**Hand-over note: electronics assembler, visit of this week**

They build power supplies and control units on their own lines, and their own fitters pay for every stoppage. They want a bench-mounted four-axis SCARA robot arm for picking, placing and pressing in parts. With their sister plants and our other accounts I expect 1,000 arms a year. It should be a middle-priced machine.

**Work**
- Reach 600 mm, and as close in as 180 mm from the first axis. Sweep at full reach at least 240°.
- Vertical travel at least 180 mm. Raised, the tool shank's end must be 150 mm or more above the bench.
- Tool rotation at least 300° each way.
- Payload 6 kg, mostly about 2 kg. Pressing force 250 N anywhere in reach.
- Speeds: first axis 400°/s, second 650°/s, vertical 1,100 mm/s, tool rotation 2,300°/s.
- Repeatability ±0.02 mm in the plane.

**Fit**
- Their bench pads are 220 x 190 mm, with four M8 threads on a 150 mm square in the middle.
- Two people carry it: 23 kg at most.
- Their grippers clamp on a 20 mm h7 shank, 25 mm long. A 12 mm bundle of tool lines must pass through its middle.
- 20 signal lines and two 6 mm air lines are needed at the outer arm.
- Supply is 230 V, 1,000 W, through a separate cabinet. Dry indoor hall, IP20.

**Running it**
- A power cut must not drop the load. An operator must be able to free the vertical axis by hand.
- It restarts without a homing run.
- Fitters replace flexing cables and wearing parts on site, with hand tools.
- ISO 10218-1 applies.

Our own shop does machining, assembly and painting. Around it we have the usual suppliers: moulders, several kinds of foundry, forges, sheet-metal and tube shops, extruders, grinders, platers, circuit-board makers, and the motion-component catalogues.

# The design

**What the numbers ask for**

The hard cases are a 250 N press at full reach and a 6 kg load swung at full reach. Pressing puts 250 × 0.6 = 150 N m of tilt on the shoulder bearing and 250 × 0.275 = 69 N m on the elbow's. With the elbow at 90°, that 69 N m also twists the inner arm.

I split the reach into 325 and 275 mm. With the elbow at 150° the tool comes in to √(325² + 275² − 2 × 325 × 275 × cos 30°) = 163 mm. The shoulder gets ±137°.

**Two joints without backlash**

A planetary gearbox with 3 arcminutes of play would lose 0.5 mm at 600 mm, against the 0.02 mm asked. I choose strain wave units with built-in crossed roller bearings: size 25 at 80:1 for the shoulder, size 20 at 50:1 for the elbow. Both take the same 400 W servo. At full speed the motors turn at 400/6 × 80 = 5,330 rpm and 650/6 × 50 = 5,420 rpm, under their 6,000.

The elbow motor could stay in the base and drive through a long belt, but that belt would be one more wearing part inside the arm. Standing on the elbow, its 1.3 kg adds only 1.3 × 0.325² = 0.14 kg m² at the shoulder. I put it there.

I estimate 4 kg for the inner arm, 9.8 kg for the outer arm, and 6.7 kg for quill and load. Stretched, that is 4 × 0.16² + 9.8 × 0.46² + 6.7 × 0.6² ≈ 4.6 kg m². The shoulder's 137 N m peak gives 30 rad/s², so full speed takes about 0.23 s. The reducers set the limits: 63 N m rated and 137 peak at the shoulder, 25 and 56 at the elbow.

**One shaft that lifts and turns**

A separate lifting screw beside a splined shaft would need a second long shaft and a carriage. A hollow ball screw and spline shaft does both jobs on one axis. The shank fixes it at 20 mm, and a 14 mm bore leaves room for the tool lines. Two nuts turn in their own bearings. The spline nut sits low in the nose, near the tool's side loads; the screw nut sits above it on a bracket.

The quill's length adds up from its end: 25 mm of shank, a 10 mm collar, 3 mm of gap, 169 mm over nuts and buffers, 201 mm of travel and gap, and a 10 mm collar. That is 418 mm.

The lift has a 20 mm lead and a 22 to 33 tooth belt from a 200 W servo. Its force is 0.64 × 1.5 × 0.9 × 2π / 0.02 = 271 N. At 1,100 mm/s the motor runs at 4,950 rpm.

Roll needs more reduction. One 5 mm pitch belt stage at 11.8:1 from 16 teeth would need a wheel about 300 mm across, in an arm 112 mm wide. Two stages, 22 to 80 and 16 to 52, fit. The 100 W servo then gives 0.32 × 11.8 × 0.9 = 3.4 N m. At the 10 N m peak the second belt pulls 10 / 0.0414 = 242 N, of 270 allowed. That is my tightest belt.

Rolling alone would screw the quill up or down, so the controller turns the lift motor with it. For the same reason both motors have brakes. The hanging 6.7 kg puts 66 × 0.02 / 2π = 0.21 N m on the quill, which could spin its way down if only the screw nut were held.

**Stiff castings, light cover**

The inner arm must resist twist, so it is a closed box about 110 mm wide and 47 high, with walls of about 5 mm. The thin-wall formula gives J = 1.3 million mm⁴. Over the 204 mm between the hubs the 69 N m twists it 0.0004 rad, or 0.11 mm at the quill. Allowing for the two core holes underneath and the hubs, I estimate 0.19 mm. An open channel of the same wall has a J of about 8,000 mm⁴, and even with stiff ends it would twist about five times as far.

The closed shape decides the process. At 1,000 a year, A356 in a gravity die with a sand core gives the hollow; a pressure die couldn't hold that core. The base is made the same way. The outer arm's chassis is a gravity die casting too, a channel 42 mm deep from belly to wall top, and needs no core. I estimate 0.10 mm of bending there. Draft and milling stock shape all three, and open core prints the two hollow ones. Seats and pilots are milled afterwards.

The dome carries no drive load. It is a 3 mm PC-ABS moulding on four cemented lugs, so its outside shows no screws. The Ø4 holes in the chassis let the M3 screws float 0.5 mm each way for shrinkage. A moulded polycarbonate lens fills a notch at the nose, in front of twelve green diodes.

Pieces that need only an outline, such as caps, slotted motor plates and panels, are laser cut, and bent where needed. The round drive parts are turned from bar. The countershaft is ground where its two 6000 bearings sit.

**Stops**

An M10 screw head under the arm meets a milled lug on the base at 137.5°. In a full-speed crash the elbow gives way, so I estimate that only 50 J reach the lug and dent it by 2.4 mm. After that the screw is renewed and the lug inspected. At the elbow, a screw head meets a urethane sleeve at 151° and steel at 153.4°.

**Cables that a fitter can change**

Leading twelve cables and tubes through the joint centres would need hollow reducers with the motors set beside them, and every cable change would mean opening both joints. I take them over the top in one 34 mm conduit. In the base the cables end in keyed plugs on a shelf behind the rear panel, the two air tubes in unions on that panel, and the earth wire at a lug. Harness, conduit and user panel form one spare part. The panel carries a 26-contact socket for the 20 signal lines, two air unions and the brake release button. Absolute encoders keep their count from one lithium cell, which is changed from outside.

**Building and servicing it**

The shoulder drive is built on its turned plate and lowered into the base; the inner arm follows. The outer arm is built on the bench: elbow drive, spline nut, countershaft and roll motor, then the quill in its bracket. The screw nut has 0.25 mm of radial float in its Ø4.5 screw holes. It is tightened after the quill has been stroked and before the lift belt pulls on it. Each belt is tensioned along slots with a spring balance. The dome closes the outer arm: it goes on over the conduit and is screwed on from below. Then the outer arm is bolted to the inner arm, and the harness is led into the base.

**Check against the brief**

- Reach 600 mm, inner reach 163 mm, sweep 274°: met. The controller bars the zone behind the base, where the conduit rises.
- Travel 200 mm, shank end 168 mm above the bench when raised, rotation ±360°: met. The last 32 mm of travel lie below the mounting face. Over a flat bench only 168 mm can be used, so the 180 mm asked needs a pad at least 12 mm high. The brief doesn't give the pads' height; the buyer must be asked.
- Speeds: met by motor speed for each axis by itself, but with 6 kg the controller must hold both arm axes to 40%. Whether that is fast enough is an open question to the buyer. Full speed with the usual 2 kg isn't shown either: it pulls 650 / 3 = 217 N outward on the lowered quill, which must be checked against the spline nut's rating before release. Lifting and rolling together at full speed ask (3,300 + 383) × 1.5 = 5,525 rpm of the lift motor.
- Press 250 N: met by the drive for short presses, at 750 N peak. For lasting ones, 271 N leaves only 8% on an assumed efficiency of 0.9; if the measured force falls short, the lift needs a stronger motor. That the reducers bear the tilt (150 and 69 N m) must be confirmed with the supplier, and the arm's give is to be tested.
- Payload 6 kg: the lift holds it. Fully lowered, the quill hangs 243 mm below its nut. With the arm stretched and the shoulder at its peak torque, 6 kg pushes sideways with about 108 N and bends it about 0.4 mm at the shank's end, and more at a load's centre further down. With both arm axes at full speed the outward pull is far higher: 6 × (0.325 × 7² + 0.275 × 18.3²) ≈ 650 N. Heavy loads therefore need lower speeds, gentler ramps and time to settle; to be tested. Unless a lighter load is set, the controller must hold both arm axes to 40% of full speed, 160 and 260°/s, and to half the ramp. That leaves 650 × 0.4² = 104 N outward and about 54 N sideways. A wrong setting could still fling the load out of its gripper, at up to 0.325 × 7 + 0.275 × 18.3 = 7.3 m/s. The arm's manual must therefore let it run only behind a guard round the bench that catches 6 kg at that speed, or 160 J. Manual, guard and the controller's limits aren't in the model yet, and the guard has to be agreed with the buyer.
- Repeatability: to be tested.
- Mass 20.1 kg: met. Foot 199 x 169 mm on the 150 mm square: met; the rear sockets overhang the pad.
- Shank 20 h7 x 25 mm, bore 14 mm, 20 signal and two air lines: met. Three shallow ball tracks run through the shank, so the grippers' clamps must be tried on it.
- 230 V: met. 1,000 W: to be tested on the real cycle, since the four motors' ratings add up to 1,100 W. If the cycle draws too much, the drives must cap it.
- IP20: to be tested. The buffer's seat closes the quill's well to a 2 mm gap.
- Load held in a power cut, no homing run: provided by brakes and encoders; to be tested with the cabinet.
- Hand release: provided, in a power cut too; to be tested with the cabinet. On the mains' 24 V alone, someone pinned under the tool couldn't be freed in a power cut. The cabinet therefore holds a 24 V, 1.2 Ah battery, and a relay that puts it on the lift brake with the drives dead too, but only while the button is pressed. Brake and relay draw about 0.35 A, so even at half its capacity the battery keeps the brake open for 0.6 / 0.35 = 1.7 hours. It is one more part to renew. Up to 6.7 kg sink when the brake opens, so a yellow label on the dome, beside the button, says to hold the quill first.
- Repair on site: met for cables and cell. Unplugging the harness cuts the encoders' battery, so three axes must then be zeroed again. Belts can be changed with hand tools, but two encircle the quill and the third lies under its bracket, so the quill unit has to come out. Changing reducers and nuts on site is to be tested.
- ISO 10218-1: to be assessed with the cabinet.
- Middle price, 1,000 a year: processes chosen for it, not costed.

Two more doubts remain. The conduit bends tightly when the elbow folds, so its life needs a test. About 45 W of heat under the plastic dome must leave through the chassis; how hot motors and dome become is still to be worked out.

design.py (build123d, millimetres) builds the pieces and their assembly, and ends with product, the parts list, where each made piece names the folder of its shop programs. Its other words: bodies: what moves as one, the first standing still; joins: how the copies of a body hold; joints: a tree, each at 0 in the pose drawn; couples: gears, screws, belts and cables; cables: drawn only; order: each copy with the way it comes from, and how far; show: about six seconds of the product at work; stands: false if it is held, hung or bolted down; mounted: what a wall, door or bench holds; carries: the load of its use; yearly: how many are made in a year; spec: the ratings, loads, sizes and flows of such a product; drives: what moves each axis; tools: tool points with their payload. Part 1 of 4:

FILE: design.py
import functools
import math
from bisect import bisect

from build123d import *

# Sizes run along the stretched arm (x, from the shoulder axis) and up from the mounting face (z); FRONT turns the arm toward -y.
FRONT = Rot(0, 0, -90)
UP = (Align.CENTER, Align.CENTER, Align.MIN)
DOWN = (Align.CENTER, Align.CENTER, Align.MAX)

# Axes
ELBOW_X, QUILL_X, STROKE, LEAD = 325, 600, 200, 20
SHOULDER_SWING, ELBOW_SWING, ROLL_SWING = 137, 150, 360
PAYLOAD, PRESS_FORCE = 6, 250  # kg, N

# Threads, ISO 261 coarse, and what the shop leaves
PITCH = {3: 0.5, 4: 0.7, 5: 0.8, 6: 1.0, 8: 1.25, 10: 1.5}
CLEAR = {3: 3.4, 4: 4.5, 5: 5.5, 6: 6.6}
HEAD_ROOM = {3: 6.5, 4: 8, 5: 10, 6: 11}
SINK_D = 6.8  # countersink for ISO 10642 M3
STOCK, DRAFT, LEAD_IN, PLAY = 1.5, 2, 0.5, 0.04
DOWEL_D, DOWEL_L, DOWEL_DEPTH, DOWEL_SEAT = 4, 12, 6, 3.98  # the pin is pressed into its seat and slides into the mating piece
SHEET_T, PLATE_T = 3.04, 6.35  # stock sheet and plate
ZERO_W, ZERO_DEPTH, ZERO_R = 5, 3, 2  # a joint stands at zero when a 5 mm gauge slides into the notches of both its links
BASE_ZERO_Y, ROOT_ZERO_Y, BOSS_ZERO_Y, HUB_ZERO_Y, ZERO_OUT = 60, 60.5, 50.5, 46, 75  # where each notch begins, and a place outside the links

# Base
FOOT_X0, FOOT_X1, FOOT_W = -146, 53, 169
FOOT_T, FOOT_R = 12, 7
RAIL_Y, RELIEF, SEAT_W, SEAT_Z = 68, 3, 20, 10
BOLT_X, BOLT_SQUARE, BOLT_HOLE = 33, 150, 9  # four M8 to the bench
FOOT_BOLTS = [(x, y * BOLT_SQUARE / 2) for x in (BOLT_X, BOLT_X - BOLT_SQUARE) for y in (-1, 1)]
FOOT_DOWELS, FOOT_DOWEL_D, FOOT_DOWEL_DEPTH = [(-43, -76), (-43, 76)], 6, 7  # 6 H7, from below
COLUMN_X, COLUMN_R, BOX_Z = -9.5, 62, 150
BASE_WALL, BOX_ROOF, SIDE_DRAFT = 7, 7, 0.7
ROOF_HOLES = [(x, -46) for x in (-131, -111)]  # M4, tapped through, for the user's cable saddle
COLLAR_R, COLLAR_Z0, COLLAR_Z1 = 67.5, 130, 162
COLLAR_BLEND, ROOF_EDGE = 80, 2
FLARE = [(88, 0), (97, 0.05), (106, 0.17), (114, 0.35), (121, 0.6), (126, 0.87), (COLLAR_Z0, 1)]  # height, and share of the way from column to collar
THROAT_R, LEDGE_Z, RECESS_D = 48, 148, 129  # seat of the motor plate
HATCH_W, HATCH_Z0, HATCH_Z1 = 88, 22, 128  # opening behind the rear panel
REAR_SCREWS = [(y, z) for y in (-51.5, 51.5) for z in (24, 77, 130)]
CONDUIT_X, SPOT_Z, BASE_FLOOR_Z = -118, 149.2, 11
GLAND_BOSS_W, GLAND_BOSS_Z, GLAND_CORED = 44, 137, 26  # the roof is thickened, cored and tapped for the conduit fitting
# Two earth pads hang from the roof, above the way of the plug shelf; they are spot-faced, and their screws are driven, through the hatch
EARTH_X, EARTH_PAD_T, EARTH_PAD_Y, EARTH_PAD_Z = -84, 10, 31, 103
EARTH_Y, EARTH_ZS, EARTH_SPOT_D = 36, (109, 120), 14

# Shoulder stop: half a degree past the range, the head of an M10 screw, class 12.9, meets a milled flank of the lug that is cast behind the collar.
# In a crash at full speed with 6 kg, 50 J reach it: the head sinks 2.4 into the lug at 31 kN (the screw shears at 42), and the arm halts 1.8 short of the conduit fitting.
SHOULDER_STOP, SHOULDER_STOP_R, STOP_SCREW_ANGLE = SHOULDER_SWING + 0.5, 80, 17
STOP_PAD_X, STOP_PAD_HALF, STOP_PAD_CORNER = 92, 45, 12
STOP_HEAD_D, STOP_HEAD_SUNK, STOP_THREAD, STOP_BOSS = 16, 3, 28, 22  # the head bears sideways in a close counterbore
STOP_LUG_R, STOP_LUG_CORNER, STOP_LUG_HOLE_ANGLE, STOP_LUG_THREAD = 89, 4, 9, 8  # two M5 in its top take the zeroing fixture
FLANK_R, FLANK_Z, FLANK_CUT = 74.5, 153, 12.7  # where the milled flanks begin
# Elbow stop: the head of an M10 screw, class 12.9, meets the urethane sleeve on the head of an M8 screw just past the range, and the steel two degrees later
ELBOW_STOP_R, POST_ANGLE = 72, 165
BUFFER_D, BUFFER_BORE, BUFFER_H, BUFFER_BOSS = 19, 12.4, 8, 18

# Inner arm
ARM_Z0, ARM_Z1, ARM_PARTING = 170, 217, 176
ARM_HALF, ARM_WALL, ARM_EDGE, ARM_LOW_EDGE = 55.3, 5, 2.5, 1.5
ROOT_R, ROOT_Z, ROOT_LEAN, ROOT_BLEND, ROOT_COVE = 66.3, 163, 3, 160, 3.5
BOSS_R, BOSS_Z, BOSS_FLARE, TIP_RISE = 56, 226, 7, 4.5
ARM_ROOM_HALF, ARM_PRINTS, ARM_PRINT_D, POST_PAD_Z = 49, (128, 208), 40, 200  # a closed box, cast round a sand core on two prints in its floor
SHOULDER_CAP_D, SHOULDER_CAP_PCD = 113, 97
PRY_D, PRY_ANGLE, PRY_Z = 7, 105, 212  # a screwdriver gets under the cap's edge here
ELBOW_CAP_D, ELBOW_CAP_PCD, ELBOW_CAP_Z = 95, 78, 178

# Hat-type strain wave units, sizes 25 and 20
SHOULDER_GEAR = dict(ratio=80, outer=110, outer_pcd=102, spline=85, spline_pcd=77, bore=66, length=37, m=4, cord=1.5, rings=(68, 90), shaft=15)
ELBOW_GEAR = dict(ratio=50, outer=90, outer_pcd=84, spline=70, spline_pcd=62, bore=52.5, length=33.5, m=3, cord=1, rings=(55, 75), shaft=12)
RING_SCREWS, SPLINE_SCREWS, SHOULDER_GEAR_Z, ELBOW_GEAR_Z, PILOT_DEPTH = 12, 16, 163, 229, 5
SHOULDER_HAT_Z, ELBOW_HAT_Z = SHOULDER_GEAR_Z + SHOULDER_GEAR["length"], ELBOW_GEAR_Z - ELBOW_GEAR["length"]
SHOULDER_HEAD_Z, ELBOW_HEAD_Z, SPLINE_HEADS = 209, 183, (4.5, 3.5)  # where the ring screws bear, and how deep the spline screws lie
MOTOR_THREAD, PLATE_THREAD, CAP_THREAD = 9, 10, 8  # depths
DECK_THREAD, BOARD_THREAD = 10, 7.5  # depths
BRACKET_THREAD, LEG_THREAD, KEEPER_THREAD = 10, 11.5, 9  # depths
GREASE_LID_T, PLUG_RING = 6, (6.2, 10, 1)  # the arm closes each reducer; it is greased through a sealed plug on the axis
SHOULDER_LID_Z, ELBOW_LID_Z = SHOULDER_HAT_Z + 2.5 + GREASE_LID_T, ELBOW_HAT_Z - 2.5 - GREASE_LID_T
SEAL_D, SEAL_W, SEAL_OVERSIZE, SHAFT_WAY = 26, 7, 0.25, 20  # rotary shaft seal 14 x 26 x 7
PLATE_D, PLATE_RIM_Z, PLATE_TOP_Z = RECESS_D - 0.12, 156, 165  # shoulder motor plate
PLATE_HUB_D, PLATE_PCD, PLATE_DOWEL = 100, 119, (0, 58)

# AC servos with 60 and 40 mm flanges
FRAME_60 = dict(side=60, pilot=50, spigot=3, pcd=70, m=5, flange=6.5, shaft=14, reach=30, rotor=34)
FRAME_40 = dict(side=40, pilot=30, spigot=2.5, pcd=46, m=4, flange=5, shaft=8, reach=25, rotor=20)
ARM_MOTOR = dict(FRAME_60, case=74, brake=0, encoder=26, end="open keyway")  # its key goes in after the shaft has passed the seal
LIFT_MOTOR = dict(FRAME_60, case=47, brake=26, encoder=26, end="key")
ROLL_MOTOR = dict(FRAME_40, case=52, brake=25, encoder=24, end="flat")
KEY_W, KEY_RISE, KEY_L, FLAT = 5, 2, 13, 0.5  # DIN 6885 key on the 14 mm shafts; flats on the smaller ones
SOCKET_H, SOCKET_WALL, PLUG_H, PLUG_WALL, PLUG_IN = 7, 2, 10, 1, 5
TONGUES = {"power": (8, 8), "encoder": (10, 5), "signal": (9, 6.5), "user": (7, 18)}  # each kind of plug has its own size, and a cut corner as key

# Outer arm: the outline at the seam (x, half width), the dome's crown line and its crease (x, z)
SEAM_Z, BELLY_Z, NOSE_Z = 243, 228, 209
NOSE_R, NOSE_BLEND, BELLY_EDGE = 50, 15, 2
PLAN = [(252, 0), (254, 18), (259, 31), (268, 41), (282, 48), (302, 52), (330, 54.4), (370, 55.7), (415, 56), (460, 56), (505, 55.4), (545, 54), (578, 52),
        (603, 49.3), (621, 46.2), (635, 41.8), (645, 35), (651.5, 25), (654.7, 13), (655.5, 0)]
CROWN = [(235, 364), (257, 383), (280, 400), (300, 413), (330, 427.5), (360, 436.5), (390, 441), (420, 442), (450, 441), (480, 438), (520, 430), (550, 420),
         (576, 407.5), (600, 392), (624, 371.5), (640, 351), (650, 334), (655, 322), (662, 300)]
CREASE = [(245, 314), (270, 319), (300, 326), (350, 333), (420, 335), (490, 333), (560, 328), (610, 323), (645, 317), (662, 314)]
DOME_WALL, SKIRT_LEAN, WALL_LEAN = 3, 1, 3.3
CAMBER, RIDGE, APEX_X = 400, 9, 420
WELL_D, WELL_Z, WELL_EDGE = 45, 366, 1.5
LENS_X, LENS_H, LENS_TONGUE, LENS_LEAD = 623, 9, 4, 1
HEM_Z = SEAM_Z + 0.4  # the dome stands on its lugs, just clear of the seam
BELLY_PAD_X, BELLY_PAD = 432, (36, 12, 2)
LIP_INSET, LIP_Z, DECK_Z = 3.6, 246, 247  # inside of the chassis
FLOOR_Z, TOWER_Z, BELT_WELL_X = 234, 254, 391
WALL_Z, WALL_XS, WALL_INSET = 270, (296, 332, 557), 4.6  # two side walls make the tray a deep channel; they rise from the first x to the second
CHANNEL_HALF, CHANNEL_DRAFT, GATE_HALF, FACED_HALF = 40.5, 1.5, 30.5, 40  # between the walls, and between the nut bracket's seats
LAND_Z, LAND_R, LAND_W, LAND_ARC = 245, 47, 19.05, 115  # the milled land round the nose that carries the light board
HUB_D, HUB_Z, NOSE_ROOM_D, NOSE_ROOM_Z = 100, 226.8, 76, 231
# Four lugs are cemented into flat pockets moulded inside the hem, whose sides and top shoulder place them, and screwed to the chassis from below
DOME_SEATS, DOME_LUG_SEAT_D, DOME_HEAD_Z = [(275, 0.2), (574, 0.7)], 22, 231  # x, and depth at the middle: the rear wall curves round its pockets
DOME_HOLE, DOME_HEAD_ROOM = 4, 7  # the screws float 0.5 each way, for the moulding's shrinkage
DOME_LUG_W, DOME_LUG_H, DOME_LUG_T, CEMENT = 14, 20, 2.2, 0.06
DOME_BOSS_D, DOME_BOSS_H, DOME_BOSS_IN, INSERT_D, INSERT_L = 8, 8, 6, 4, 6

# User panel in the dome's rear shoulder
PANEL_Z, PANEL_KNEE_X, PANEL_X1, PANEL_HALF = 407, 312, 394, 37.5
PANEL_SLANT, PANEL_TAIL, GLAND_BACK, BEND_R = 30, 55, 27, 3
BRACKET_X, BRACKET_L, BRACKET_PITCH, BRACKET_Y = 359, 40, 26, 31
BRACKET_TOE, BRACKET_TAB, BRACKET_WINDOW, BRACKET_WINDOW_R = 50, 14, (14, 90), 6
TAB_HOLE_Y, WALL_SCREW_Y, CLINCH_HOLE, JACK_ROOM = 20.5, 45.5, 5.4, 10
# With the quill run down, the dome goes on over the harness' free lower end, down the upright conduit, and shifts forward past the fitting; it doesn't touch the panel.
# For service the elbow is folded to reach the rear screws, and the dome slid back along the conduit; unplugged in the base, the harness lets it off altogether.
WINDOW_HALF, WINDOW_X, WINDOW_SILL_Z, PANEL_GAP = 26, 390, 369, 2
DOME_WAY_OFF = [(0, 0, 28), (-12, 0, 20), (0, 0, 310)]
PANEL_SCREWS, BRACKET_SCREWS = ([(BRACKET_X + x * BRACKET_PITCH / 2, y * side) for x in (-1, 1) for side in (-1, 1)] for y in (TAB_HOLE_Y, WALL_SCREW_Y))
UNION_SPOTS, DSUB_X, BUTTON_X = [(328, -13), (328, 13)], BRACKET_X, 380
DECK_EARTH, PANEL_EARTH = [(365, 0), (378, 0), (365, -18), (378, 18), (378, -18)], (345, 0)  # harness, user panel, elbow, roll and lift motor
UNION_D, BUTTON_D = 14, 12
RELEASE_LABEL, LABEL_X, LABEL_Y = (40, 10, 0.25), 366, 32.2  # on the dome's ledge, between the window and the recess' side
DSUB_SHELL, DSUB_CUT, DSUB_PITCH = (27.5, 10.7), (28.8, 11.4), 33.3  # D-sub size A to IEC 60807: rear shell, cut-out and screw pitch

# Conduit: points of its centre line (body, x, z, climb in degrees) between the two fittings
CONDUIT_D, CONDUIT_BORE, BUNDLE_R = 34, 27, 10
GLAND_NUT_D, GLAND_NUT_H, GLAND_THREAD, GLAND_PITCH = 47, 10, 32, 1.5  # M32 x 1.5
GLAND_STUB, GLAND_FLOOR, GLAND_HOLE = 18, 18, 32.5
GLAND_SLOT_W, GLAND_SLOT_DEPTH = 6, 2.5  # for a hook spanner
LOCKNUT_FLATS, LOCKNUT_H = 36, 4
LOWER_SLEEVE, UPPER_SLEEVE = (40, 38), (44, 43)  # across and high; the inner arm clears the lower one at its hard stops
GRIP_T, GRIP_OVERSIZE, GRIP_Z = 8, 0.8, -12  # rubber insert that holds the harness in each fitting
ARCH = [("base", CONDUIT_X, 340, 90), ("inner arm", -46, 514, 43), ("inner arm", 82, 562, 0), ("inner arm", 207, 514, -41)]
AIR_D, AIR_BEND = 6, 15  # polyurethane tube, and its least bending radius
BUNDLE = {  # what runs through the conduit: diameter, colour, and place round the bundle in degrees from the arch's outer side
    "user": (7, "grey plastic", None), "lift encoder": (4.5, "green plastic", 45), "lift power": (6, "orange plastic", -35), "button": (3, "grey plastic", 18),
    "lamp": (3, "grey plastic", -4), "air 1": (AIR_D, "blue plastic", -75), "air 2": (AIR_D, "blue plastic", 81), "elbow power": (6, "orange plastic", -115),
    "elbow encoder": (4.5, "green plastic", 116), "roll power": (6, "orange plastic", 152), "roll encoder": (4.5, "green plastic", -173),
    "earth": (3, "yellow plastic", -146),
}

# Quill with a 2020 rotary ball screw nut and a size 20 rotary spline nut
QUILL_D, QUILL_BORE, QUILL_Z, QUILL_L = 20, 14, 168, 418
STOP_D, STOP_T, STUB_L = 40, 10, 25
SLIT, CLAMP_X, CLAMP_SEAT = 1, 15, 7.5
STOP_TURN = 17
TOOL_FLAT_Z, TOOL_FLAT_L, TOOL_FLAT_DEPTH, TOOL_FLAT_TURN = 10, 10, 1, 270  # seat of the tool's set screw, and datum of the roll axis
SNAP_WIRE, SNAP_GAP, SNAP_BELOW, SNAP_GROOVE = 2, 4, 3, 1.1  # DIN 7993 A20 ring in a groove at the quill's top
STOP_RECESS = (24.5, 2.5)  # it ends in a 45 degree seat: a collar that slips wedges the ring into its groove
NUT_D, NUT_RING_D, NUT_RING_L = 43.5, 56, 21
NUT_FLANGE_D, NUT_FLANGE_T, NUT_PCD = 72, 6, 64
SPLINE_L, SPLINE_PCD, SPLINE_Z = 63, 36, 211
SCREW_L, SCREW_PCD, SCREW_Z, SCREW_SEAT_Z = 48, 31, 311, 342
SPLINE_TRACKS, TRACK_R, TRACK_DEPTH = (90, 210, 330), 1.5, 0.6  # ball tracks of the spline
CUSHION_D, CUSHION_BORE, LOWER_CUSHION_T, UPPER_CUSHION_T = 34, 22, 5, 11  # buffers just past each end of the stroke
CUP_FLANGE, CUP_BORE, CUP_D = (72, 2), 46, 55  # the upper buffer's seat stands still, over the turning screw nut
CUP_CEILING, CUP_H, CUP_EDGE = 12, 16, 3

# Nut bracket
LEG_XS, LEG_Y, LEG_W = [(447, 469), (538, 556)], 37, 10
RAIL_Z0, RAIL_Z1, BRIDGE_Z = 298, 318, 312
BRIDGE_X, BRIDGE_WAIST = 536, 37.5
LEG_SCREWS = [(x, y) for x in (463, 549) for y in (-LEG_Y, LEG_Y)]
LEG_DOWELS = [(453, y) for y in (-LEG_Y, LEG_Y)]
DOWEL_SLOT_W, DOWEL_SLIDE = DOWEL_D + PLAY, 1  # the first pin places the bracket; the second only clocks it, in a slot that points at the first
LEG_HEAD_Z, LEG_DRAFT, RAIL_HALF = 235, 0.9, (31, 43)
BRIDGE_T, RING_R = 9, 38
SCREW_SEAT_D = NUT_RING_D + 0.6  # the screw nut floats here: it finds its place on the quill, which is stroked before the six screws are tightened

# HTD belts: pitch, back, pitch line to land; the belt's tooth (height, radius, root radius) and the pulley's groove (depth, radius, tip radius)
HTD_3M = dict(pitch=3, back=0.8, land=0.38, tooth=(1.22, 0.87, 0.27), groove=(1.28, 0.95, 0.3), flange=1.2)
HTD_5M = dict(pitch=5, back=1.17, land=0.57, tooth=(2.06, 1.49, 0.43), groove=(2.16, 1.6, 0.48), flange=1.5)
GROOVE_FLANK = 7  # degrees a side
# At the drives' peaks they pull 101 N (162 allowed), 242 N (270 allowed; 6.3 teeth in mesh) and 90 N (135 allowed; 9 teeth).
# Each is set by pulling its mount along the slots with a spring balance, to 55, 125 and 45 N a span: the countershaft first, then the roll motor.
LIFT_BELT = dict(HTD_5M, width=9, teeth=77, small=22, large=33, z=303.5)
ROLL_BELT = dict(HTD_5M, width=15, teeth=70, small=16, large=52, z=289)
FIRST_BELT = dict(HTD_3M, width=15, teeth=117, small=22, large=80, z=244.5)
BELT_PLAY, PULLEY_HUB_L, NUT_PULLEY_BORE, NUT_PULLEY_WEB = 1.5, 8, 21, 6

# Countershaft on two 6000 bearings, and the slotted plates
BEARING_D, BEARING_BORE, BEARING_W, BEARING_GAP, HOUSING_Z = 26, 10, 8, 9, 252
COUNTER_SEAT, COUNTER_END = BEARING_BORE + 0.01, BEARING_BORE - 0.02  # ground m5 for the bearings; the pulleys slide on
COUNTER_COLLAR = (HOUSING_Z + BEARING_W, HOUSING_Z + BEARING_W + BEARING_GAP)
COUNTER_Z0, COUNTER_Z1, COUNTER_SHOULDER, COUNTER_THREAD = 240.5, 306.5, 13, 10
COUNTER_KEY_W, COUNTER_KEY_RISE, COUNTER_KEY_L, COUNTER_KEY_ZS = 3, 1.2, 10, (246.3, 289)  # DIN 6885 A keys
WHEEL_HUB_D, WHEEL_NOSE_D, WHEEL_HUB_Z = 20, 14.5, 240
WHEEL_WEB, WHEEL_RIM_D, WHEEL_WASHER = 4, 64, (4.3, 12, 1)  # the large pulley is dished round the housing's nose
HOUSING_L, HOUSING_W, HOUSING_BODY = 34, 99, 46
HOUSING_EAR, HOUSING_LIP, HOUSING_CORNER = 7, 1.25, 4
PINION_SPACER_BORE, PINION_SPACER_D = 10.1, 14
KEEPER_Y, SLIDE = 16.5, 4
HOUSING_SLOTS, ROLL_SLOTS, LIFT_SLOTS = (18, 2 * WALL_SCREW_Y), (20, 64), (30, 2 * LEG_Y)  # pitch along and across the arm
ROLL_PLATE, LIFT_PLATE = (42, 78), (62, 2 * RAIL_HALF[1])

# Boards and rear panel
BOARD_T, LIGHT_INNER_R, LEDS = 1.6, 38, 12
LIGHT_SCREWS, LIGHT_PLUG = [(587.5, -42), (587.5, 42)], (599, -41.7)
REAR_W, REAR_Z0, REAR_Z1 = 118, 16, 146
POWER_SOCKET = dict(at=(21, 41), flange=38.1, pitch=29.4, hole=29.5, barrel=31.75, long=19, pins=(12, 5))  # MIL-DTL-5015 box receptacle, shell 20
SIGNAL_SOCKET = dict(at=(-21, 43), flange=31, pitch=24.6, hole=23, barrel=25.4, long=14, pins=(16, 10))  # MIL-DTL-26482 box receptacle, shell 16
PANEL_SOCKETS, SOCKET_BACK = (POWER_SOCKET, SIGNAL_SOCKET), 12
REAR_UNIONS, REAR_DSUB, EARTH_SPOT = [(0, 76), (23, 76)], (0, 100), (33, 116)
CELL_BOARD, CELL_BOARD_AT, CELL_BOARD_PITCH, STANDOFF_H = (26, 36), (-28, 107), 27, 8
CELL_D, CELL_L, CELL_AT = 14.5, 25, (-27, 73)  # half AA, changed from outside
HOLDER_D, HOLDER_L, HOLDER_FLANGE = 20, 30, 3.5  # M20 x 1 in the panel, M17 x 1 for the cap
HOLDER_MOUTH, HOLDER_THREAD, CARRIER_D, CARRIER_L = 17, 6, 15.9, 12  # the cap's sleeve grips the cell and draws it out
LAMP_RUN_ZS = (281.5, 275)  # the lamp cable is clipped inside the nut bracket's legs, clear of the belts
STANDOFF_D, CELL_PLUGS = 4.2, [(-8.5, -3), (8.5, 0)]
# The harness ends in keyed plugs on a shelf behind the rear panel, which comes out with it
SHELF_Z, SHELF_Z0, SHELF_X1, SHELF_HALF = 80, 59, -60, 42.5
SHELF_SCREWS, SHELF_SPACER = [(-9, 65), (37, 65)], (4.3, 8, 30)
SHELF_ROWS = (-95, -73)
SHELF_PLUGS = {"elbow power": ("power", 0, -13), "roll power": ("power", 0, 30), "lift power": ("power", 0, -30), "user": ("user", 0, 8.5),  # kind, row and y
               "elbow encoder": ("encoder", 1, 5), "roll encoder": ("encoder", 1, -11), "lift encoder": ("encoder", 1, 21), "lamp": ("signal", 1, -27)}
COUPLING_RIM, COUPLING_L, COUPLING_PLAY = 1.5, 14, 0.1
EAR_GAP, EAR_T, EAR_W, EAR_BARB = 1, 0.8, 4, 0.5


def tan(degrees):
    return math.tan(math.radians(degrees))


def polar(radius, degrees, x=0):
    return x + radius * math.cos(math.radians(degrees)), radius * math.sin(math.radians(degrees))


def circle_of(diameter, count, start=0, x=0):
    return [polar(diameter / 2, start + k * 360 / count, x) for k in range(count)]


def pitch_radius(belt, wheel):
    return belt[wheel] * belt["pitch"] / (2 * math.pi)


def centres(belt):
    """Distance between the pulleys' axes that the belt's length gives."""
    small, large, span = pitch_radius(belt, "small"), pitch_radius(belt, "large"), 100
    for _ in range(20):
        lean = math.asin((large - small) / span)
        span = (belt["teeth"] * belt["pitch"] - small * (math.pi - 2 * lean) - large * (math.pi + 2 * lean)) / (2 * math.cos(lean))
    return round(span, 2)


def in_bundle(name):
    angle = BUNDLE[name][2]
    return (0, 0) if angle is None else polar(BUNDLE_R, angle)


def slots(x, pitch):
    return [(x + dx * pitch[0] / 2, dy * pitch[1] / 2) for dx in (-1, 1) for dy in (-1, 1)]


def pulley_face(belt):
    return belt["width"] + BELT_PLAY


def spline_holes(gear, x=0):
    return circle_of(gear["spline_pcd"], SPLINE_SCREWS, 180 / SPLINE_SCREWS, x)


COUNTER_X, LIFT_X = QUILL_X - centres(ROLL_BELT), QUILL_X - centres(LIFT_BELT)
ROLL_X = COUNTER_X - centres(FIRST_BELT)
STOP_SCREWS = [polar(SHOULDER_STOP_R, side * STOP_SCREW_ANGLE) for side in (-1, 1)]
FLANK_ANGLE = SHOULDER_STOP + STOP_SCREW_ANGLE + math.degrees(math.asin(STOP_HEAD_D / 2 / SHOULDER_STOP_R))
STOP_LUG_HOLES = [polar(SHOULDER_STOP_R, 180 + side * STOP_LUG_HOLE_ANGLE) for side in (-1, 1)]
ELBOW_POSTS = [polar(ELBOW_STOP_R, side * POST_ANGLE, ELBOW_X) for side in (-1, 1)]
ELBOW_BUFFER = (ELBOW_X + ELBOW_STOP_R, 0)
PLATE_SCREWS = circle_of(PLATE_PCD, 6)
SHOULDER_RING, SHOULDER_SPLINE = circle_of(SHOULDER_GEAR["outer_pcd"], RING_SCREWS), spline_holes(SHOULDER_GEAR)
ELBOW_RING, ELBOW_SPLINE = circle_of(ELBOW_GEAR["outer_pcd"], RING_SCREWS, 0, ELBOW_X), spline_holes(ELBOW_GEAR, ELBOW_X)
BASE_EARTH, PRY_SPOT = [(side * EARTH_Y, z) for side in (-1, 1) for z in EARTH_ZS], polar(SHOULDER_CAP_D / 2, PRY_ANGLE)
SHOULDER_CAP_SCREWS, ELBOW_CAP_SCREWS = circle_of(SHOULDER_CAP_PCD, 4, 45), circle_of(ELBOW_CAP_PCD, 4, 45, ELBOW_X)
NUT_SCREWS = circle_of(NUT_PCD, 6, 30, QUILL_X)
KNEE = Location((PANEL_KNEE_X, 0, PANEL_Z), (0, -PANEL_SLANT, 0))  # the panel's slanted face
LOWER_GLAND, UPPER_GLAND = Pos(CONDUIT_X, 0, SPOT_Z), KNEE * Pos(-GLAND_BACK, 0, 0)


# ---------------------------------------------------------------- features that many pieces share
def level(z):
    return Plane.XY.offset(z)


def under(z):
    """A face at height z that looks down; x and y of its holes stay the piece's own."""
    return Plane((0, 0, z), (1, 0, 0), (0, 0, -1))


def spots(face, points):
    flip = -1 if face.z_dir.Z < -0.5 else 1
    return [face.location * Pos(u, flip * v) for u, v in points]


def turned(profile, x=0, mode=Mode.ADD):
    """Revolves (radius, z) points about an upright axis at x."""
    revolve(Face(Wire.make_polygon([(x + r, 0, z) for r, z in profile])), Axis((x, 0, 0), (0, 0, 1)), mode=mode)


def sink(face, points, profile):
    """Cuts a hole of (radius, depth) steps into the face at each point."""
    tool = Solid.revolve(Face(Wire.make_polygon([(0, 0, -profile[0][1]), *((r, 0, -d) for r, d in profile),
                                                 *([(0, 0, -profile[-1][1])] if profile[-1][0] else [])])), 360, Axis.Z)
    add([place * tool for place in spots(face, points)], mode=Mode.SUBTRACT)


def drill_depth(m, depth):
    return depth + 2.5 * PITCH[m]


def tapped(face, points, m, depth):
    core = (m - PITCH[m]) / 2
    sink(face, points, [(m / 2, -0.5), (m / 2, depth), (core, depth), (core, drill_depth(m, depth)), (0, drill_depth(m, depth) + 0.6 * core)])


def drilled(face, points, d, depth):
    sink(face, points, [(d / 2, -0.5), (d / 2, depth)])


def reamed(face, points, d, depth):
    core = round(d) / 2 - 0.1
    sink(face, points, [(d / 2 + 0.3, -0.5), (d / 2 + 0.3, 0), (d / 2, 0.3), (d / 2, depth), (core, depth), (core, depth + 1), (0, depth + 1 + 0.6 * core)])


def counterbored(face, points, m, head, depth, above=0.5):
    sink(face, points, [(HEAD_ROOM[m] / 2, -above), (HEAD_ROOM[m] / 2, head), (CLEAR[m] / 2, head), (CLEAR[m] / 2, depth)])


def seat(face, point, d, depth, above=0.5):
    """A bore with a flat floor and a lead-in."""
    sink(face, [point], [(d / 2 + LEAD_IN, -above), (d / 2 + LEAD_IN, 0), (d / 2, LEAD_IN), (d / 2, depth)])


def pad(x0, x1, y0, y1, z0, z1, corner, draft=DRAFT):
    """A drafted block with round corners that has its size at z1 and widens toward z0."""
    grow = abs(z1 - z0) * tan(draft)
    rims = [Pos((x0 + x1) / 2, (y0 + y1) / 2, z) * Wire.make_rect(x1 - x0 + 2 * g, y1 - y0 + 2 * g) for z, g in ((z0, grow), (z1, 0))]
    return Solid.make_loft([w.fillet_2d(corner + g, w.vertices()) for w, g in zip(rims, (grow, 0))], ruled=True)


def both_sides(x0, x1, y0, y1):
    return [(x0, x1, y0, y1), (x0, x1, -y1, -y0)]


def boss(x, y, d, z0, z1, draft=DRAFT):
    return Solid.make_cone(d / 2 + abs(z1 - z0) * tan(draft), d / 2, abs(z1 - z0), Plane((x, y, z0), (1, 0, 0), (0, 0, z1 - z0)))


def slab(x0, x1, y0, y1, z0, z1):
    return Solid.make_box(x1 - x0, y1 - y0, z1 - z0, Plane((x0, y0, z0)))


def prism(points, along):
    return Solid.extrude(Face(Wire.make_polygon(points)), along)


def zero_notch(x, y, z0, z1):
    """Runs from y out through the link's side."""
    rim = Pos(x, (y + ZERO_OUT) / 2, z0) * Wire.make_rect(ZERO_W, ZERO_OUT - y)
    add(Solid.extrude(Face(rim.fillet_2d(ZERO_R, rim.vertices())), (0, 0, z1 - z0)), mode=Mode.SUBTRACT)


# ---------------------------------------------------------------- base
def column_outline(inset, x0, z):
    r = COLUMN_R - inset
    front = Edge.make_three_point_arc((COLUMN_X, -r, z), (COLUMN_X + r, 0, z), (COLUMN_X, r, z))
    return Face(Wire([front, *Wire.make_polygon([(COLUMN_X, r, z), (x0, r, z), (x0, -r, z), (COLUMN_X, -r, z)], close=False).edges()]))


def pitched(x0, x1, z, half):
    """All above a roof that falls from the parting plane to height z at +-half."""
    ridge, eave = z + half * tan(SIDE_DRAFT), z - (120 - half) * tan(SIDE_DRAFT)
    return prism([(x0, -120, eave), (x0, 0, ridge), (x0, 120, eave), (x0, 120, 200), (x0, -120, 200)], (x1 - x0, 0, 0))


def beside_flank(side, radius, off):
    """The point at that radius along a flank of the stop lug, and off in front of it."""
    (x, y), (dx, dy) = polar(radius, FLANK_ANGLE), polar(off, FLANK_ANGLE - 90)
    return x + dx, side * (y + dy)


def stop_lug_outline():
    with BuildSketch() as lug:
        Polygon(*(beside_flank(side, radius, STOCK) for side, radius in ((1, COLUMN_R), (1, 2 * COLUMN_R), (-1, 2 * COLUMN_R), (-1, COLUMN_R))), align=None)
        Circle(STOP_LUG_R, mode=Mode.INTERSECT)
        fillet([v for v in lug.vertices() if v.X < -COLLAR_R], STOP_LUG_CORNER)
    return lug.sketch


def collar_hoop(share):
    """Centre and radius of the flare, that share of the way from column to collar."""
    return COLUMN_X * (1 - share), (COLUMN_R - 0.15) * (1 - share) + COLLAR_R * share


def collar_blend(z, share, sunk=0.15):
    """Section of the hollow blend that leads the box's side into the collar."""
    (x, r), y = collar_hoop(share), COLUMN_R - sunk + COLLAR_BLEND
    angle = math.degrees(math.acos(y / (r - sunk + COLLAR_BLEND)))
    centre = Vector(x - y * tan(angle), y, z)
    start, middle, end = (centre + Vector(polar(COLLAR_BLEND, k * angle / 2 - 90)) for k in range(3))
    back = Wire.make_polygon([end, (end.X, COLUMN_R - 5, z), (start.X, COLUMN_R - 5, z), start], close=False)
    return Wire([Edge.make_three_point_arc(start, middle, end), *back.edges()])


@functools.cache
def base_body():
    """The base's outside as the die gives it; it parts on the middle plane, and a slide forms the rear face."""
    half, rear, front = FOOT_W / 2 + STOCK, FOOT_X0, FOOT_X1 + STOCK
    lean = half * tan(1)
    with BuildPart() as base:
        extrude(column_outline(0, rear - 10, 5), BOX_Z, dir=(0, 0, 1))
        add(pitched(-200, 100, BOX_Z - 0.1, COLUMN_R), mode=Mode.SUBTRACT)
        fillet([e for e in base.edges() if e.center().Z > BOX_Z - 1 and abs(e.center().Y) > 20 and e.bounding_box().size.X > 20], ROOF_EDGE)
        add(slab(rear - 20, front + 20, -half, half, -5, 20).cut(pitched(-200, 100, FOOT_T - 0.2, FOOT_W / 2)))
        fillet([e for e in base.edges() if abs(e.center().Z - FOOT_T) < 1.5 and e.bounding_box().size.X > 20 and e.bounding_box().max.X < FOOT_X1 and abs(e.center().Y) > 20], 2.5)
        hoops = [Wire.make_circle(r, Plane((x, 0, z), (-1, 0, 0), (0, 0, 1))) for z, share in FLARE for x, r in [collar_hoop(share)]]
        add([Solid.make_loft(hoops), Solid.make_cylinder(COLLAR_R, 40, Plane((0, 0, COLLAR_Z0), (-1, 0, 0), (0, 0, 1)))])
        extrude(Pos(0, 0, BOX_Z - 1) * stop_lug_outline(), 20, dir=(0, 0, 1))
        fillet([e for e in base.edges() if abs(e.center().Z - BOX_Z) < 1 and COLLAR_R + 1 < math.hypot(e.center().X, e.center().Y) < STOP_LUG_R + 1
                and abs(e.center().Y) < COLUMN_R / 2], ROOF_EDGE)
        eave = BOX_Z - ROOF_EDGE
        blends = [Solid.make_loft([collar_blend(z, share) for z, share in FLARE[1:]]),
                  Solid.make_loft([collar_blend(COLLAR_Z0, 1), collar_blend(eave, 1), collar_blend(BOX_Z - 0.2, 1, ROOF_EDGE)], ruled=True)]
        add([*blends, *(blend.mirror(Plane.XZ) for blend in blends)])
        top = COLLAR_Z1 + STOCK
        add(prism([(-200, -half, -STOCK), (-200, 0, -STOCK - lean), (-200, half, -STOCK), (-200, half, top - 0.3), (-200, 0, top + lean - 0.3),
                   (-200, -half, top - 0.3)], (300, 0, 0)), mode=Mode.INTERSECT)
        add(slab(rear, 100, -100, 100, -9, 200), mode=Mode.INTERSECT)
        add(prism([(front - lean, -2 * half, -9), (front + lean, 0, -9), (front - lean, 2 * half, -9), (100, 2 * half, -9), (100, -2 * half, -9)], (0, 0, 30)),
            mode=Mode.SUBTRACT)
        for x, y in FOOT_BOLTS:  # U-shaped bolt seats, open toward the side
            side = math.copysign(1, y)
            with BuildSketch(Plane(Location((x, y, SEAT_Z), (-side * SIDE_DRAFT, 0, 0)))):
                with Locations((0, side * 10)):
                    SlotCenterToCenter(20, SEAT_W, rotation=90)
            extrude(amount=3.5, mode=Mode.SUBTRACT)
    return base.part


@functools.cache
def base_core():
    """The sand core, with its prints through the collar, the roof and the rear hatch."""
    with BuildPart() as core:
        extrude(column_outline(BASE_WALL, FOOT_X0 + BASE_WALL, BASE_FLOOR_Z), BOX_Z - BOX_ROOF - BASE_FLOOR_Z, dir=(0, 0, 1))
        fillet(core.edges().filter_by(lambda e: e.center().X < COLUMN_X - 1 or e.bounding_box().size.Z < 1), 4)
        ledge, bulge, mouth = COLLAR_Z0 + 3, COLLAR_R - BASE_WALL - 2, RECESS_D / 2 - 2
        turned([(0, ledge), (COLLAR_R - 4, ledge), (COLLAR_R + 42, BOX_Z), (0, BOX_Z)], mode=Mode.SUBTRACT)
        turned([(0, 90), (THROAT_R - 4, 90), (THROAT_R - 1, 106), (bulge, ledge - 6), (bulge, ledge - 3), (bulge - 3, ledge), (THROAT_R, ledge),
                (THROAT_R, LEDGE_Z + STOCK),
                (mouth - 2, LEDGE_Z + STOCK), (mouth, LEDGE_Z + STOCK + 2), (mouth, COLLAR_Z1 + 25), (0, COLLAR_Z1 + 25)])
        half = GLAND_BOSS_W / 2
        add(pad(FOOT_X0 - half, CONDUIT_X + half, -half, half, BOX_Z, GLAND_BOSS_Z, half - 1), mode=Mode.SUBTRACT)
        turned([(0, GLAND_BOSS_Z - 1), (GLAND_CORED / 2, GLAND_BOSS_Z - 1), (GLAND_CORED / 2, BOX_Z + 20), (0, BOX_Z + 20)], CONDUIT_X)
        add([pad(*p, BOX_Z, EARTH_PAD_Z, 1, 0.5) for p in both_sides(EARTH_X - STOCK, EARTH_X + EARTH_PAD_T, EARTH_PAD_Y, COLUMN_R)], mode=Mode.SUBTRACT)
        with BuildSketch(Plane.YZ.offset(FOOT_X0 - 25)):
            with Locations((0, (HATCH_Z0 + HATCH_Z1) / 2)):
                RectangleRounded(HATCH_W, HATCH_Z1 - HATCH_Z0, 8)
        extrude(amount=25 + BASE_WALL + 1)
    return core.part


REAR_FACE = Plane((FOOT_X0, 0, 0), (0, -1, 0), (-1, 0, 0))
EARTH_FACE = REAR_FACE.offset(FOOT_X0 - EARTH_X)


def on_rear(points):
    return [(-y, z) for y, z in points]


def make_base():
    with BuildPart() as base:
        add(base_body())
        add(base_core(), mode=Mode.SUBTRACT)
        add(slab(FOOT_X0, 100, -100, 100, 0, COLLAR_Z1), mode=Mode.INTERSECT)
        with BuildSketch(level(-1)):  # the foot is milled all round: its front and sides are datum faces
            Rectangle(400, 300)
            with Locations(((FOOT_X0 + FOOT_X1) / 2, 0)):
                RectangleRounded(FOOT_X1 - FOOT_X0, FOOT_W, FOOT_R, mode=Mode.SUBTRACT)
        extrude(amount=FOOT_T + 4, mode=Mode.SUBTRACT)
        add(slab(-200, 100, -RAIL_Y, RAIL_Y, -1, RELIEF), mode=Mode.SUBTRACT)
        drilled(under(0), FOOT_BOLTS, BOLT_HOLE, FOOT_T)
        drilled(EARTH_FACE.offset(STOCK), on_rear(BASE_EARTH), EARTH_SPOT_D, STOCK)
        drilled(EARTH_FACE, on_rear(BASE_EARTH), 4, EARTH_PAD_T + 1)
        zero_notch(0, BASE_ZERO_Y, COLLAR_Z1 - ZERO_DEPTH, COLLAR_Z1 + 1)
        reamed(under(0), FOOT_DOWELS, FOOT_DOWEL_D, FOOT_DOWEL_DEPTH)
        seat(level(COLLAR_Z1), (0, 0), RECESS_D, COLLAR_Z1 - LEDGE_Z)
        tapped(level(LEDGE_Z), PLATE_SCREWS, 5, PLATE_THREAD)
        reamed(level(LEDGE_Z), [PLATE_DOWEL], DOWEL_SEAT, DOWEL_DEPTH)
        sink(level(SPOT_Z), [(CONDUIT_X, 0)], [(GLAND_NUT_D / 2 + 1, -2), (GLAND_NUT_D / 2 + 1, 0)])
        drilled(level(SPOT_Z), [(CONDUIT_X, 0)], GLAND_THREAD, SPOT_Z - GLAND_BOSS_Z + 1)
        with BuildSketch(level(FLANK_Z)):
            for side in (-1, 1):
                SlotCenterPoint(*(beside_flank(side, radius, FLANK_CUT / 2) for radius in (STOP_LUG_R, FLANK_R)), FLANK_CUT)
        extrude(amount=COLLAR_Z1 - FLANK_Z, mode=Mode.SUBTRACT)
        tapped(level(COLLAR_Z1), STOP_LUG_HOLES, 5, STOP_LUG_THREAD)
        drilled(level(BOX_Z + 1), ROOF_HOLES, 4, BOX_ROOF + 2)
        drilled(REAR_FACE, on_rear(REAR_SCREWS), 4, BASE_WALL + 1)
    return base.part


# ---------------------------------------------------------------- inner arm
def arm_outline(z, root, half):
    """Root circle, a hollow blend on each side, and the straight beam to the elbow."""
    x = math.sqrt((root + ROOT_BLEND) ** 2 - (half + ROOT_BLEND) ** 2)
    angle = math.degrees(math.atan2(half + ROOT_BLEND, x))
    touch, (dx, dy) = polar(root, angle), polar(ROOT_BLEND, (angle + 90) / 2)
    edges = [Edge.make_three_point_arc((*touch, z), (-root, 0, z), (touch[0], -touch[1], z)), Edge.make_line((ELBOW_X, -half, z), (ELBOW_X, half, z))]
    for s in (-1, 1):
        edges += [Edge.make_three_point_arc((touch[0], s * touch[1], z), (x - dx, s * (half + ROOT_BLEND - dy), z), (x, s * half, z)),
                  Edge.make_line((x, s * half, z), (ELBOW_X, s * half, z))]
    return Wire(edges)


@functools.cache
def inner_arm_core():
    """The sand core between the two hubs, with its prints."""
    z0, z1 = ARM_Z0 + ARM_WALL, ARM_Z1 - ARM_WALL
    with BuildPart() as core:
        with BuildSketch(level(z0)) as plan:
            with Locations((ELBOW_X / 2, 0)):
                Rectangle(ELBOW_X - 30, 2 * ARM_ROOM_HALF)
            Circle(ROOT_R, mode=Mode.SUBTRACT)
            with Locations((ELBOW_X, 0)):
                Circle(BOSS_R - 1, mode=Mode.SUBTRACT)
            with Locations([(x - 15, y) for x, y in STOP_SCREWS]):
                SlotCenterToCenter(30, STOP_BOSS, mode=Mode.SUBTRACT)
            fillet([v for v in plan.vertices() if abs(v.X - STOP_SCREWS[0][0]) > 1 and abs(v.Y) > 1], 4)
        extrude(amount=z1 - z0)
        fillet(core.edges().group_by(Axis.Z)[0] + core.edges().group_by(Axis.Z)[-1], 3)
        add([pad(x - 10, x + 25, y - 10, y + 10, ARM_Z1, POST_PAD_Z, 9.5) for x, y in ELBOW_POSTS], mode=Mode.SUBTRACT)
        add([boss(x, 0, ARM_PRINT_D - 2, z0 + 1, ARM_Z0 - 22) for x in ARM_PRINTS])
    return core.part

@functools.cache
def inner_arm_body():
    """The inner arm as the die gives it, before the core is taken out."""
    rise, drop = ARM_Z1 - ARM_PARTING, ARM_PARTING - ARM_Z0
    shoulder, elbow = SHOULDER_GEAR["outer"] / 2, ELBOW_GEAR["outer"] / 2
    with BuildPart() as arm:
        add(Solid.make_loft([arm_outline(ARM_Z0, ROOT_R - 0.3, ARM_HALF - drop * tan(DRAFT)), arm_outline(ARM_PARTING, ROOT_R, ARM_HALF),
                             arm_outline(ARM_Z1, ROOT_R - rise * tan(ROOT_LEAN), ARM_HALF - rise * tan(DRAFT))], ruled=True))
        for end, radius in ((-1, ARM_EDGE), (0, ARM_LOW_EDGE)):
            fillet(arm.faces().sort_by(Axis.Z)[end].edges().filter_by(lambda e: e.center().X < ELBOW_X - 1), radius)
        turned([(0, ROOT_Z - STOCK), (ROOT_R - 0.8, ROOT_Z - STOCK), (ROOT_R - 0.5, ARM_Z0 + ARM_LOW_EDGE), (0, ARM_Z0 + ARM_LOW_EDGE)])
        top, tip = BOSS_Z + STOCK, ELBOW_X + BOSS_R + 1
        with BuildPart(mode=Mode.PRIVATE) as hub:  # the elbow boss; its underside rises toward the tip
            turned([(0, ARM_Z0), (BOSS_R - 0.3, ARM_Z0), (BOSS_R, ARM_PARTING), (BOSS_R - 0.9, top), (0, top)], ELBOW_X)
            add(prism([(ELBOW_X, -70, ARM_Z0), (tip, -70, ARM_Z0 + TIP_RISE), (tip, -70, ARM_Z0 - 1), (ELBOW_X, -70, ARM_Z0 - 1)], (0, 140, 0)), mode=Mode.SUBTRACT)
            fillet([e for e in hub.edges() if e.bounding_box().max.Z < ARM_PARTING and e.geom_type != GeomType.LINE], ARM_LOW_EDGE)
        add(hub.part)
        with BuildPart(mode=Mode.PRIVATE) as flare:  # the top sweeps up into the elbow boss
            with BuildSketch(Plane.XZ):
                with BuildLine():
                    foot, head = (ELBOW_X + BOSS_R + BOSS_FLARE, ARM_Z1 - 0.05), (ELBOW_X + BOSS_R - 1, ARM_Z1 + BOSS_FLARE)
                    RadiusArc(foot, head, BOSS_FLARE + 2)
                    Polyline(head, (head[0] - 3, head[1]), (head[0] - 3, ARM_Z1 - 2), (foot[0], ARM_Z1 - 2), foot)
                make_face()
            revolve(axis=Axis((ELBOW_X, 0, 0), (0, 0, 1)))
            add(pad(200, ELBOW_X - 5, -50, 50, ARM_Z1 - 3, BOSS_Z, 1, 8), mode=Mode.INTERSECT)
        add(flare.part)
        with BuildPart(mode=Mode.PRIVATE) as cove:  # and the underside down into the root
            with BuildSketch(Plane.XZ):
                with BuildLine():
                    foot, head = (ROOT_R - 0.9, ARM_Z0 - ROOT_COVE), (ROOT_R - 0.5 + ROOT_COVE, ARM_Z0 + 0.05)
                    RadiusArc(foot, head, ROOT_COVE + 1)
                    Polyline(head, (head[0], ARM_Z0 + 1), (foot[0] - 2, ARM_Z0 + 1), (foot[0] - 2, foot[1]), foot)
                make_face()
            revolve(axis=Axis.Z)
            add(pad(20, 100, -53, 53, ARM_Z0 + 2, ROOT_Z, 1, 8), mode=Mode.INTERSECT)
        add(cove.part)
        add(pad(20, STOP_PAD_X, -STOP_PAD_HALF, STOP_PAD_HALF, ARM_Z0 + 1, ROOT_Z - STOCK, STOP_PAD_CORNER, 5))
        hat, step = SHOULDER_HAT_Z - STOCK, SHOULDER_HAT_Z - PILOT_DEPTH
        turned([(0, ROOT_Z - 3), (shoulder + 3, ROOT_Z - 3), (shoulder + 2.2, step - 2.5), (shoulder + 1.9, step - 0.8), (shoulder + 1.1, step),
                (shoulder - STOCK, step), (shoulder - STOCK - 0.1, hat - 2), (shoulder - STOCK - 2, hat), (36, hat), (32, SHOULDER_LID_Z - GREASE_LID_T),
                (0, SHOULDER_LID_Z - GREASE_LID_T)], mode=Mode.SUBTRACT)
        turned([(0, ARM_Z1 + 1), (42, ARM_Z1 + 1), (34, SHOULDER_LID_Z), (0, SHOULDER_LID_Z)], mode=Mode.SUBTRACT)
        hat, step = ELBOW_HAT_Z + STOCK, ELBOW_HAT_Z + PILOT_DEPTH
        turned([(0, top + 1), (elbow + 2.8, top + 1), (elbow + 2.2, step + 2.5), (elbow + 1.9, step + 0.8), (elbow + 1.1, step), (elbow - STOCK, step),
                (elbow - STOCK - 0.1, hat + 2), (elbow - STOCK - 2, hat), (30, hat), (25, ELBOW_LID_Z + GREASE_LID_T), (0, ELBOW_LID_Z + GREASE_LID_T)], ELBOW_X,
               Mode.SUBTRACT)
        turned([(0, ARM_Z0 - 1), (elbow + 1, ARM_Z0 - 1), (elbow + 0.8, ELBOW_CAP_Z - STOCK - 2), (elbow - 1.2, ELBOW_CAP_Z - STOCK), (34, ELBOW_CAP_Z - STOCK),
                (24, ELBOW_LID_Z), (0, ELBOW_LID_Z)], ELBOW_X, Mode.SUBTRACT)
    return arm.part


def make_inner_arm():
    with BuildPart() as arm:
        add(inner_arm_body())
        add(inner_arm_core(), mode=Mode.SUBTRACT)
        add(slab(-100, 400, -80, 80, ROOT_Z, BOSS_Z), mode=Mode.INTERSECT)
        seat(under(SHOULDER_HAT_Z - PILOT_DEPTH), (0, 0), SHOULDER_GEAR["outer"], PILOT_DEPTH)
        seat(level(ELBOW_HAT_Z + PILOT_DEPTH), (ELBOW_X, 0), ELBOW_GEAR["outer"], PILOT_DEPTH)
        drilled(level(ARM_Z1), [(0, 0)], SHOULDER_CAP_D, SHEET_T)
        drilled(under(ARM_Z0), [(ELBOW_X, 0)], ELBOW_CAP_D, ELBOW_CAP_Z - ARM_Z0)
        counterbored(level(ARM_Z1), SHOULDER_RING, SHOULDER_GEAR["m"], ARM_Z1 - SHOULDER_HEAD_Z, ARM_Z1 - SHOULDER_HAT_Z + 1)
        counterbored(under(ELBOW_CAP_Z), ELBOW_RING, ELBOW_GEAR["m"], ELBOW_HEAD_Z - ELBOW_CAP_Z, ELBOW_HAT_Z - ELBOW_CAP_Z + 1)
        tapped(level(ARM_Z1 - SHEET_T), SHOULDER_CAP_SCREWS, 3, CAP_THREAD)
        tapped(under(ELBOW_CAP_Z), ELBOW_CAP_SCREWS, 3, CAP_THREAD)
        drilled(level(SHOULDER_LID_Z), [(0, 0)], 6, GREASE_LID_T + 1)
        drilled(under(ELBOW_LID_Z), [(ELBOW_X, 0)], 6, GREASE_LID_T + 1)
        drilled(under(ROOT_Z), STOP_SCREWS, STOP_HEAD_D + 0.2, STOP_HEAD_SUNK)
        tapped(under(ROOT_Z + STOP_HEAD_SUNK), STOP_SCREWS, 10, STOP_THREAD)
        drilled(level(ARM_Z1), ELBOW_POSTS, 10, ARM_Z1 - POST_PAD_Z + 1)
        drilled(level(ARM_Z1), [PRY_SPOT], PRY_D, ARM_Z1 - PRY_Z)
        zero_notch(0, ROOT_ZERO_Y, ROOT_Z - 1, ROOT_Z + ZERO_DEPTH)
        zero_notch(ELBOW_X, BOSS_ZERO_Y, BOSS_Z - ZERO_DEPTH, BOSS_Z + 1)
    return arm.part


def cap(diameter, circle):
    with BuildPart() as disc:
        Cylinder(diameter / 2 - 0.4, SHEET_T, align=UP)
        sink(level(SHEET_T), circle_of(circle, 4, 45), [(SINK_D / 2, -0.5), (SINK_D / 2, 0), (CLEAR[3] / 2, (SINK_D - CLEAR[3]) / 2), (CLEAR[3] / 2, SHEET_T)])
    return disc.part


def make_shoulder_cap():
    return cap(SHOULDER_CAP_D, SHOULDER_CAP_PCD)


def make_elbow_cap():
    return cap(ELBOW_CAP_D, ELBOW_CAP_PCD)


# ---------------------------------------------------------------- outer arm: chassis, dome and lens
def through(table, x):
    """Height at x of a fair curve through a table of (x, z)."""
    k = min(max(bisect([row[0] for row in table], x) - 1, 0), len(table) - 2)

    def rate(i):
        (a, u), (b, v) = table[max(i - 1, 0)], table[min(i + 1, len(table) - 1)]
        return (v - u) / (b - a)

    (a, u), (b, v) = table[k], table[k + 1]
    t = (x - a) / (b - a)
    return u + t * t * (3 - 2 * t) * (v - u) + t * (1 - t) * (b - a) * ((1 - t) * rate(k) - t * rate(k + 1))


SEAM_POINTS = [Vector(x, -y) for x, y in PLAN] + [Vector(x, y) for x, y in PLAN[-2:0:-1]]
SEAM = Edge.make_spline(SEAM_POINTS, periodic=True)


def inward(point):
    return Vector(0, 0, 1).cross(SEAM.tangent_at(SEAM.param_at_point(point)))


@functools.cache
def stations():
    """Each point of the seam's outline, with the way inward."""
    return [(p, inward(p)) for p in SEAM_POINTS]


def dome_lug_place(x, sunk, side):
    """The middle of a lug's boss, with x pointing at the dome's wall."""
    point = SEAM.distance_to_with_closest_points(Vector(x, side * through(PLAN, x)))[1]
    way = inward(point)
    return Plane(point + way * (DOME_WALL - sunk + DOME_BOSS_IN) + Vector(0, 0, LAND_Z), -way, (0, 0, 1)).location


DOME_LUGS = [dome_lug_place(x, sunk, side) for x, sunk in DOME_SEATS for side in (-1, 1)]
DOME_SCREWS = [(p.position.X, p.position.Y) for p in DOME_LUGS]


def ring(points):
    flat, run = [p for p, _ in stations()], [0]
    for a, b in zip(flat, flat[1:] + flat[:1]):
        run.append(run[-1] + (b - a).length)
    return Wire([Edge.make_spline(list(points), periodic=True, parameters=run)])


def outline(z, inset=0, at_nose=None):
    grow = 0 if at_nose is None else (at_nose - inset) / (PLAN[-1][0] - PLAN[0][0])
    return ring(p + n * (inset + grow * (p.X - PLAN[0][0])) + Vector(0, 0, z) for p, n in stations())


def band(z0, inset0, z1, inset1):
    return Solid.make_loft([outline(z0, inset0), outline(z1, inset1)], ruled=True)


def channel(top):
    """The room between the side walls, down to the floor; its front is rounded about the countershaft's large pulley."""
    rims, x = [], COUNTER_X + SLIDE / 2
    for z in (FLOOR_Z, top):
        r = CHANNEL_HALF + (z - FLOOR_Z) * tan(CHANNEL_DRAFT)
        rear = Wire.make_polygon([(x, r, z), (WALL_XS[0] - 4, r, z), (WALL_XS[0] - 4, -r, z), (x, -r, z)], close=False)
        rims.append(Wire([*rear.edges(), Edge.make_three_point_arc((x, -r, z), (x + r, 0, z), (x, r, z))]))
    room = Solid.make_loft(rims, ruled=True)
    return room.fillet(1.5, [e for e in room.faces().sort_by(Axis.Z)[0].edges() if e.center().X > WALL_XS[0]])


@functools.cache
def chassis_casting():
    top, crest, (x0, x1, x2) = DECK_Z + STOCK, WALL_Z + STOCK, WALL_XS
    with BuildPart() as chassis:
        add(Solid.make_loft([outline(NOSE_Z, 3, 7), outline(SEAM_Z)], ruled=True))
        with BuildPart(mode=Mode.PRIVATE) as belly:  # all that is not the nose boss ends at the belly
            with BuildSketch(Plane.XZ):
                Polygon((QUILL_X + NOSE_R - 0.3, NOSE_Z - 1), (QUILL_X + 400, NOSE_Z - 1), (QUILL_X + 400, BELLY_Z), (QUILL_X + NOSE_R + 4, BELLY_Z), align=None)
                fillet(vertices().group_by(Axis.Y)[-1].sort_by(Axis.X)[0], NOSE_BLEND)
            revolve(axis=Axis((QUILL_X, 0, 0), (0, 0, 1)))
            add(slab(200, QUILL_X, -80, 80, 200, 240), mode=Mode.INTERSECT)
        add(belly.part, mode=Mode.SUBTRACT)
        fillet([e for e in chassis.edges() if e.bounding_box().max.Z < BELLY_Z + 1 and (e.geom_type == GeomType.BSPLINE or e.center().Z < NOSE_Z + 1)], BELLY_EDGE)
        length, width, height = BELLY_PAD
        add([pad(BELLY_PAD_X - length / 2, BELLY_PAD_X + length / 2, y - width / 2, y + width / 2, BELLY_Z + 1, BELLY_Z - height, 2, 10) for y in (-46, 46)])
        add(boss(ELBOW_X, 0, HUB_D, BELLY_Z + 1, HUB_Z - STOCK))
        with BuildPart(mode=Mode.PRIVATE) as walls:  # the lip all round, and the side walls on it
            add(band(SEAM_Z - 1, LIP_INSET - 0.1, crest, WALL_INSET))
            side = [(240, 240), (240, LIP_Z), (x0, LIP_Z), (x1, crest + 1), (x2, crest + 1), (x2 + 1, LIP_Z), (670, LIP_Z), (670, 240)]
            add(prism([(x, -70, z) for x, z in side], (0, 140, 0)), mode=Mode.INTERSECT)
        add(walls.part)
        add(channel(crest + 1), mode=Mode.SUBTRACT)
        add(pad(COUNTER_X, x2 + 9, -GATE_HALF, GATE_HALF, crest + 1, LIP_Z, 4), mode=Mode.SUBTRACT)
        add(pad(x0 - 8, BELT_WELL_X, -CHANNEL_HALF - 2, CHANNEL_HALF + 2, FLOOR_Z - 1, LIP_Z, 1))  # the elbow's block
        pocket = pad(264, 284, -23, 23, top, FLOOR_Z, 8)  # behind the motor
        add(pocket.fillet(3, pocket.faces().sort_by(Axis.Z)[0].edges()), mode=Mode.SUBTRACT)
        add(pad(ELBOW_X - 35, BELT_WELL_X - 5, -35, 35, LIP_Z - 1, top, 4))
        add([pad(*p, FLOOR_Z - 1, TOWER_Z + STOCK, 4) for p in both_sides(ROLL_X - 15, ROLL_X + 15, ROLL_SLOTS[1] / 2 - 6, CHANNEL_HALF + 5)])
        add([pad(*p, FLOOR_Z - 1, crest, 4) for p in both_sides(LEG_XS[0][0] - 1, LEG_XS[0][1] + 1, GATE_HALF + 0.5, CHANNEL_HALF + 5)])
        add(pad(ELBOW_BUFFER[0] - 20, ELBOW_BUFFER[0] + 7.5, -BUFFER_BOSS / 2, BUFFER_BOSS / 2, FLOOR_Z - 1, LIP_Z - 2, 7))
        add(boss(QUILL_X, 0, NUT_FLANGE_D + 4, LIP_Z - 1, top))
        bore = NUT_RING_D / 2 - STOCK
        turned([(0, NOSE_Z - 1), (NOSE_ROOM_D / 2 + 0.8, NOSE_Z - 1), (NOSE_ROOM_D / 2, NOSE_ROOM_Z - 3), (NOSE_ROOM_D / 2 - 3, NOSE_ROOM_Z), (bore, NOSE_ROOM_Z),
                (bore - 0.7, top + 1), (0, top + 1)], QUILL_X, Mode.SUBTRACT)
    return chassis.part


def motor_seat(face, x):
    """Pilot of a 60 mm servo, with the seat of its shaft seal and its four threads."""
    seat(face, (x, 0), FRAME_60["pilot"], FRAME_60["spigot"] + 0.5)
    seat(face.offset(-FRAME_60["spigot"] - 0.5), (x, 0), SEAL_D, SEAL_W + 0.5)
    drilled(face, [(x, 0)], SHAFT_WAY, 25)
    tapped(face, circle_of(FRAME_60["pcd"], 4, 45, x), FRAME_60["m"], MOTOR_THREAD)
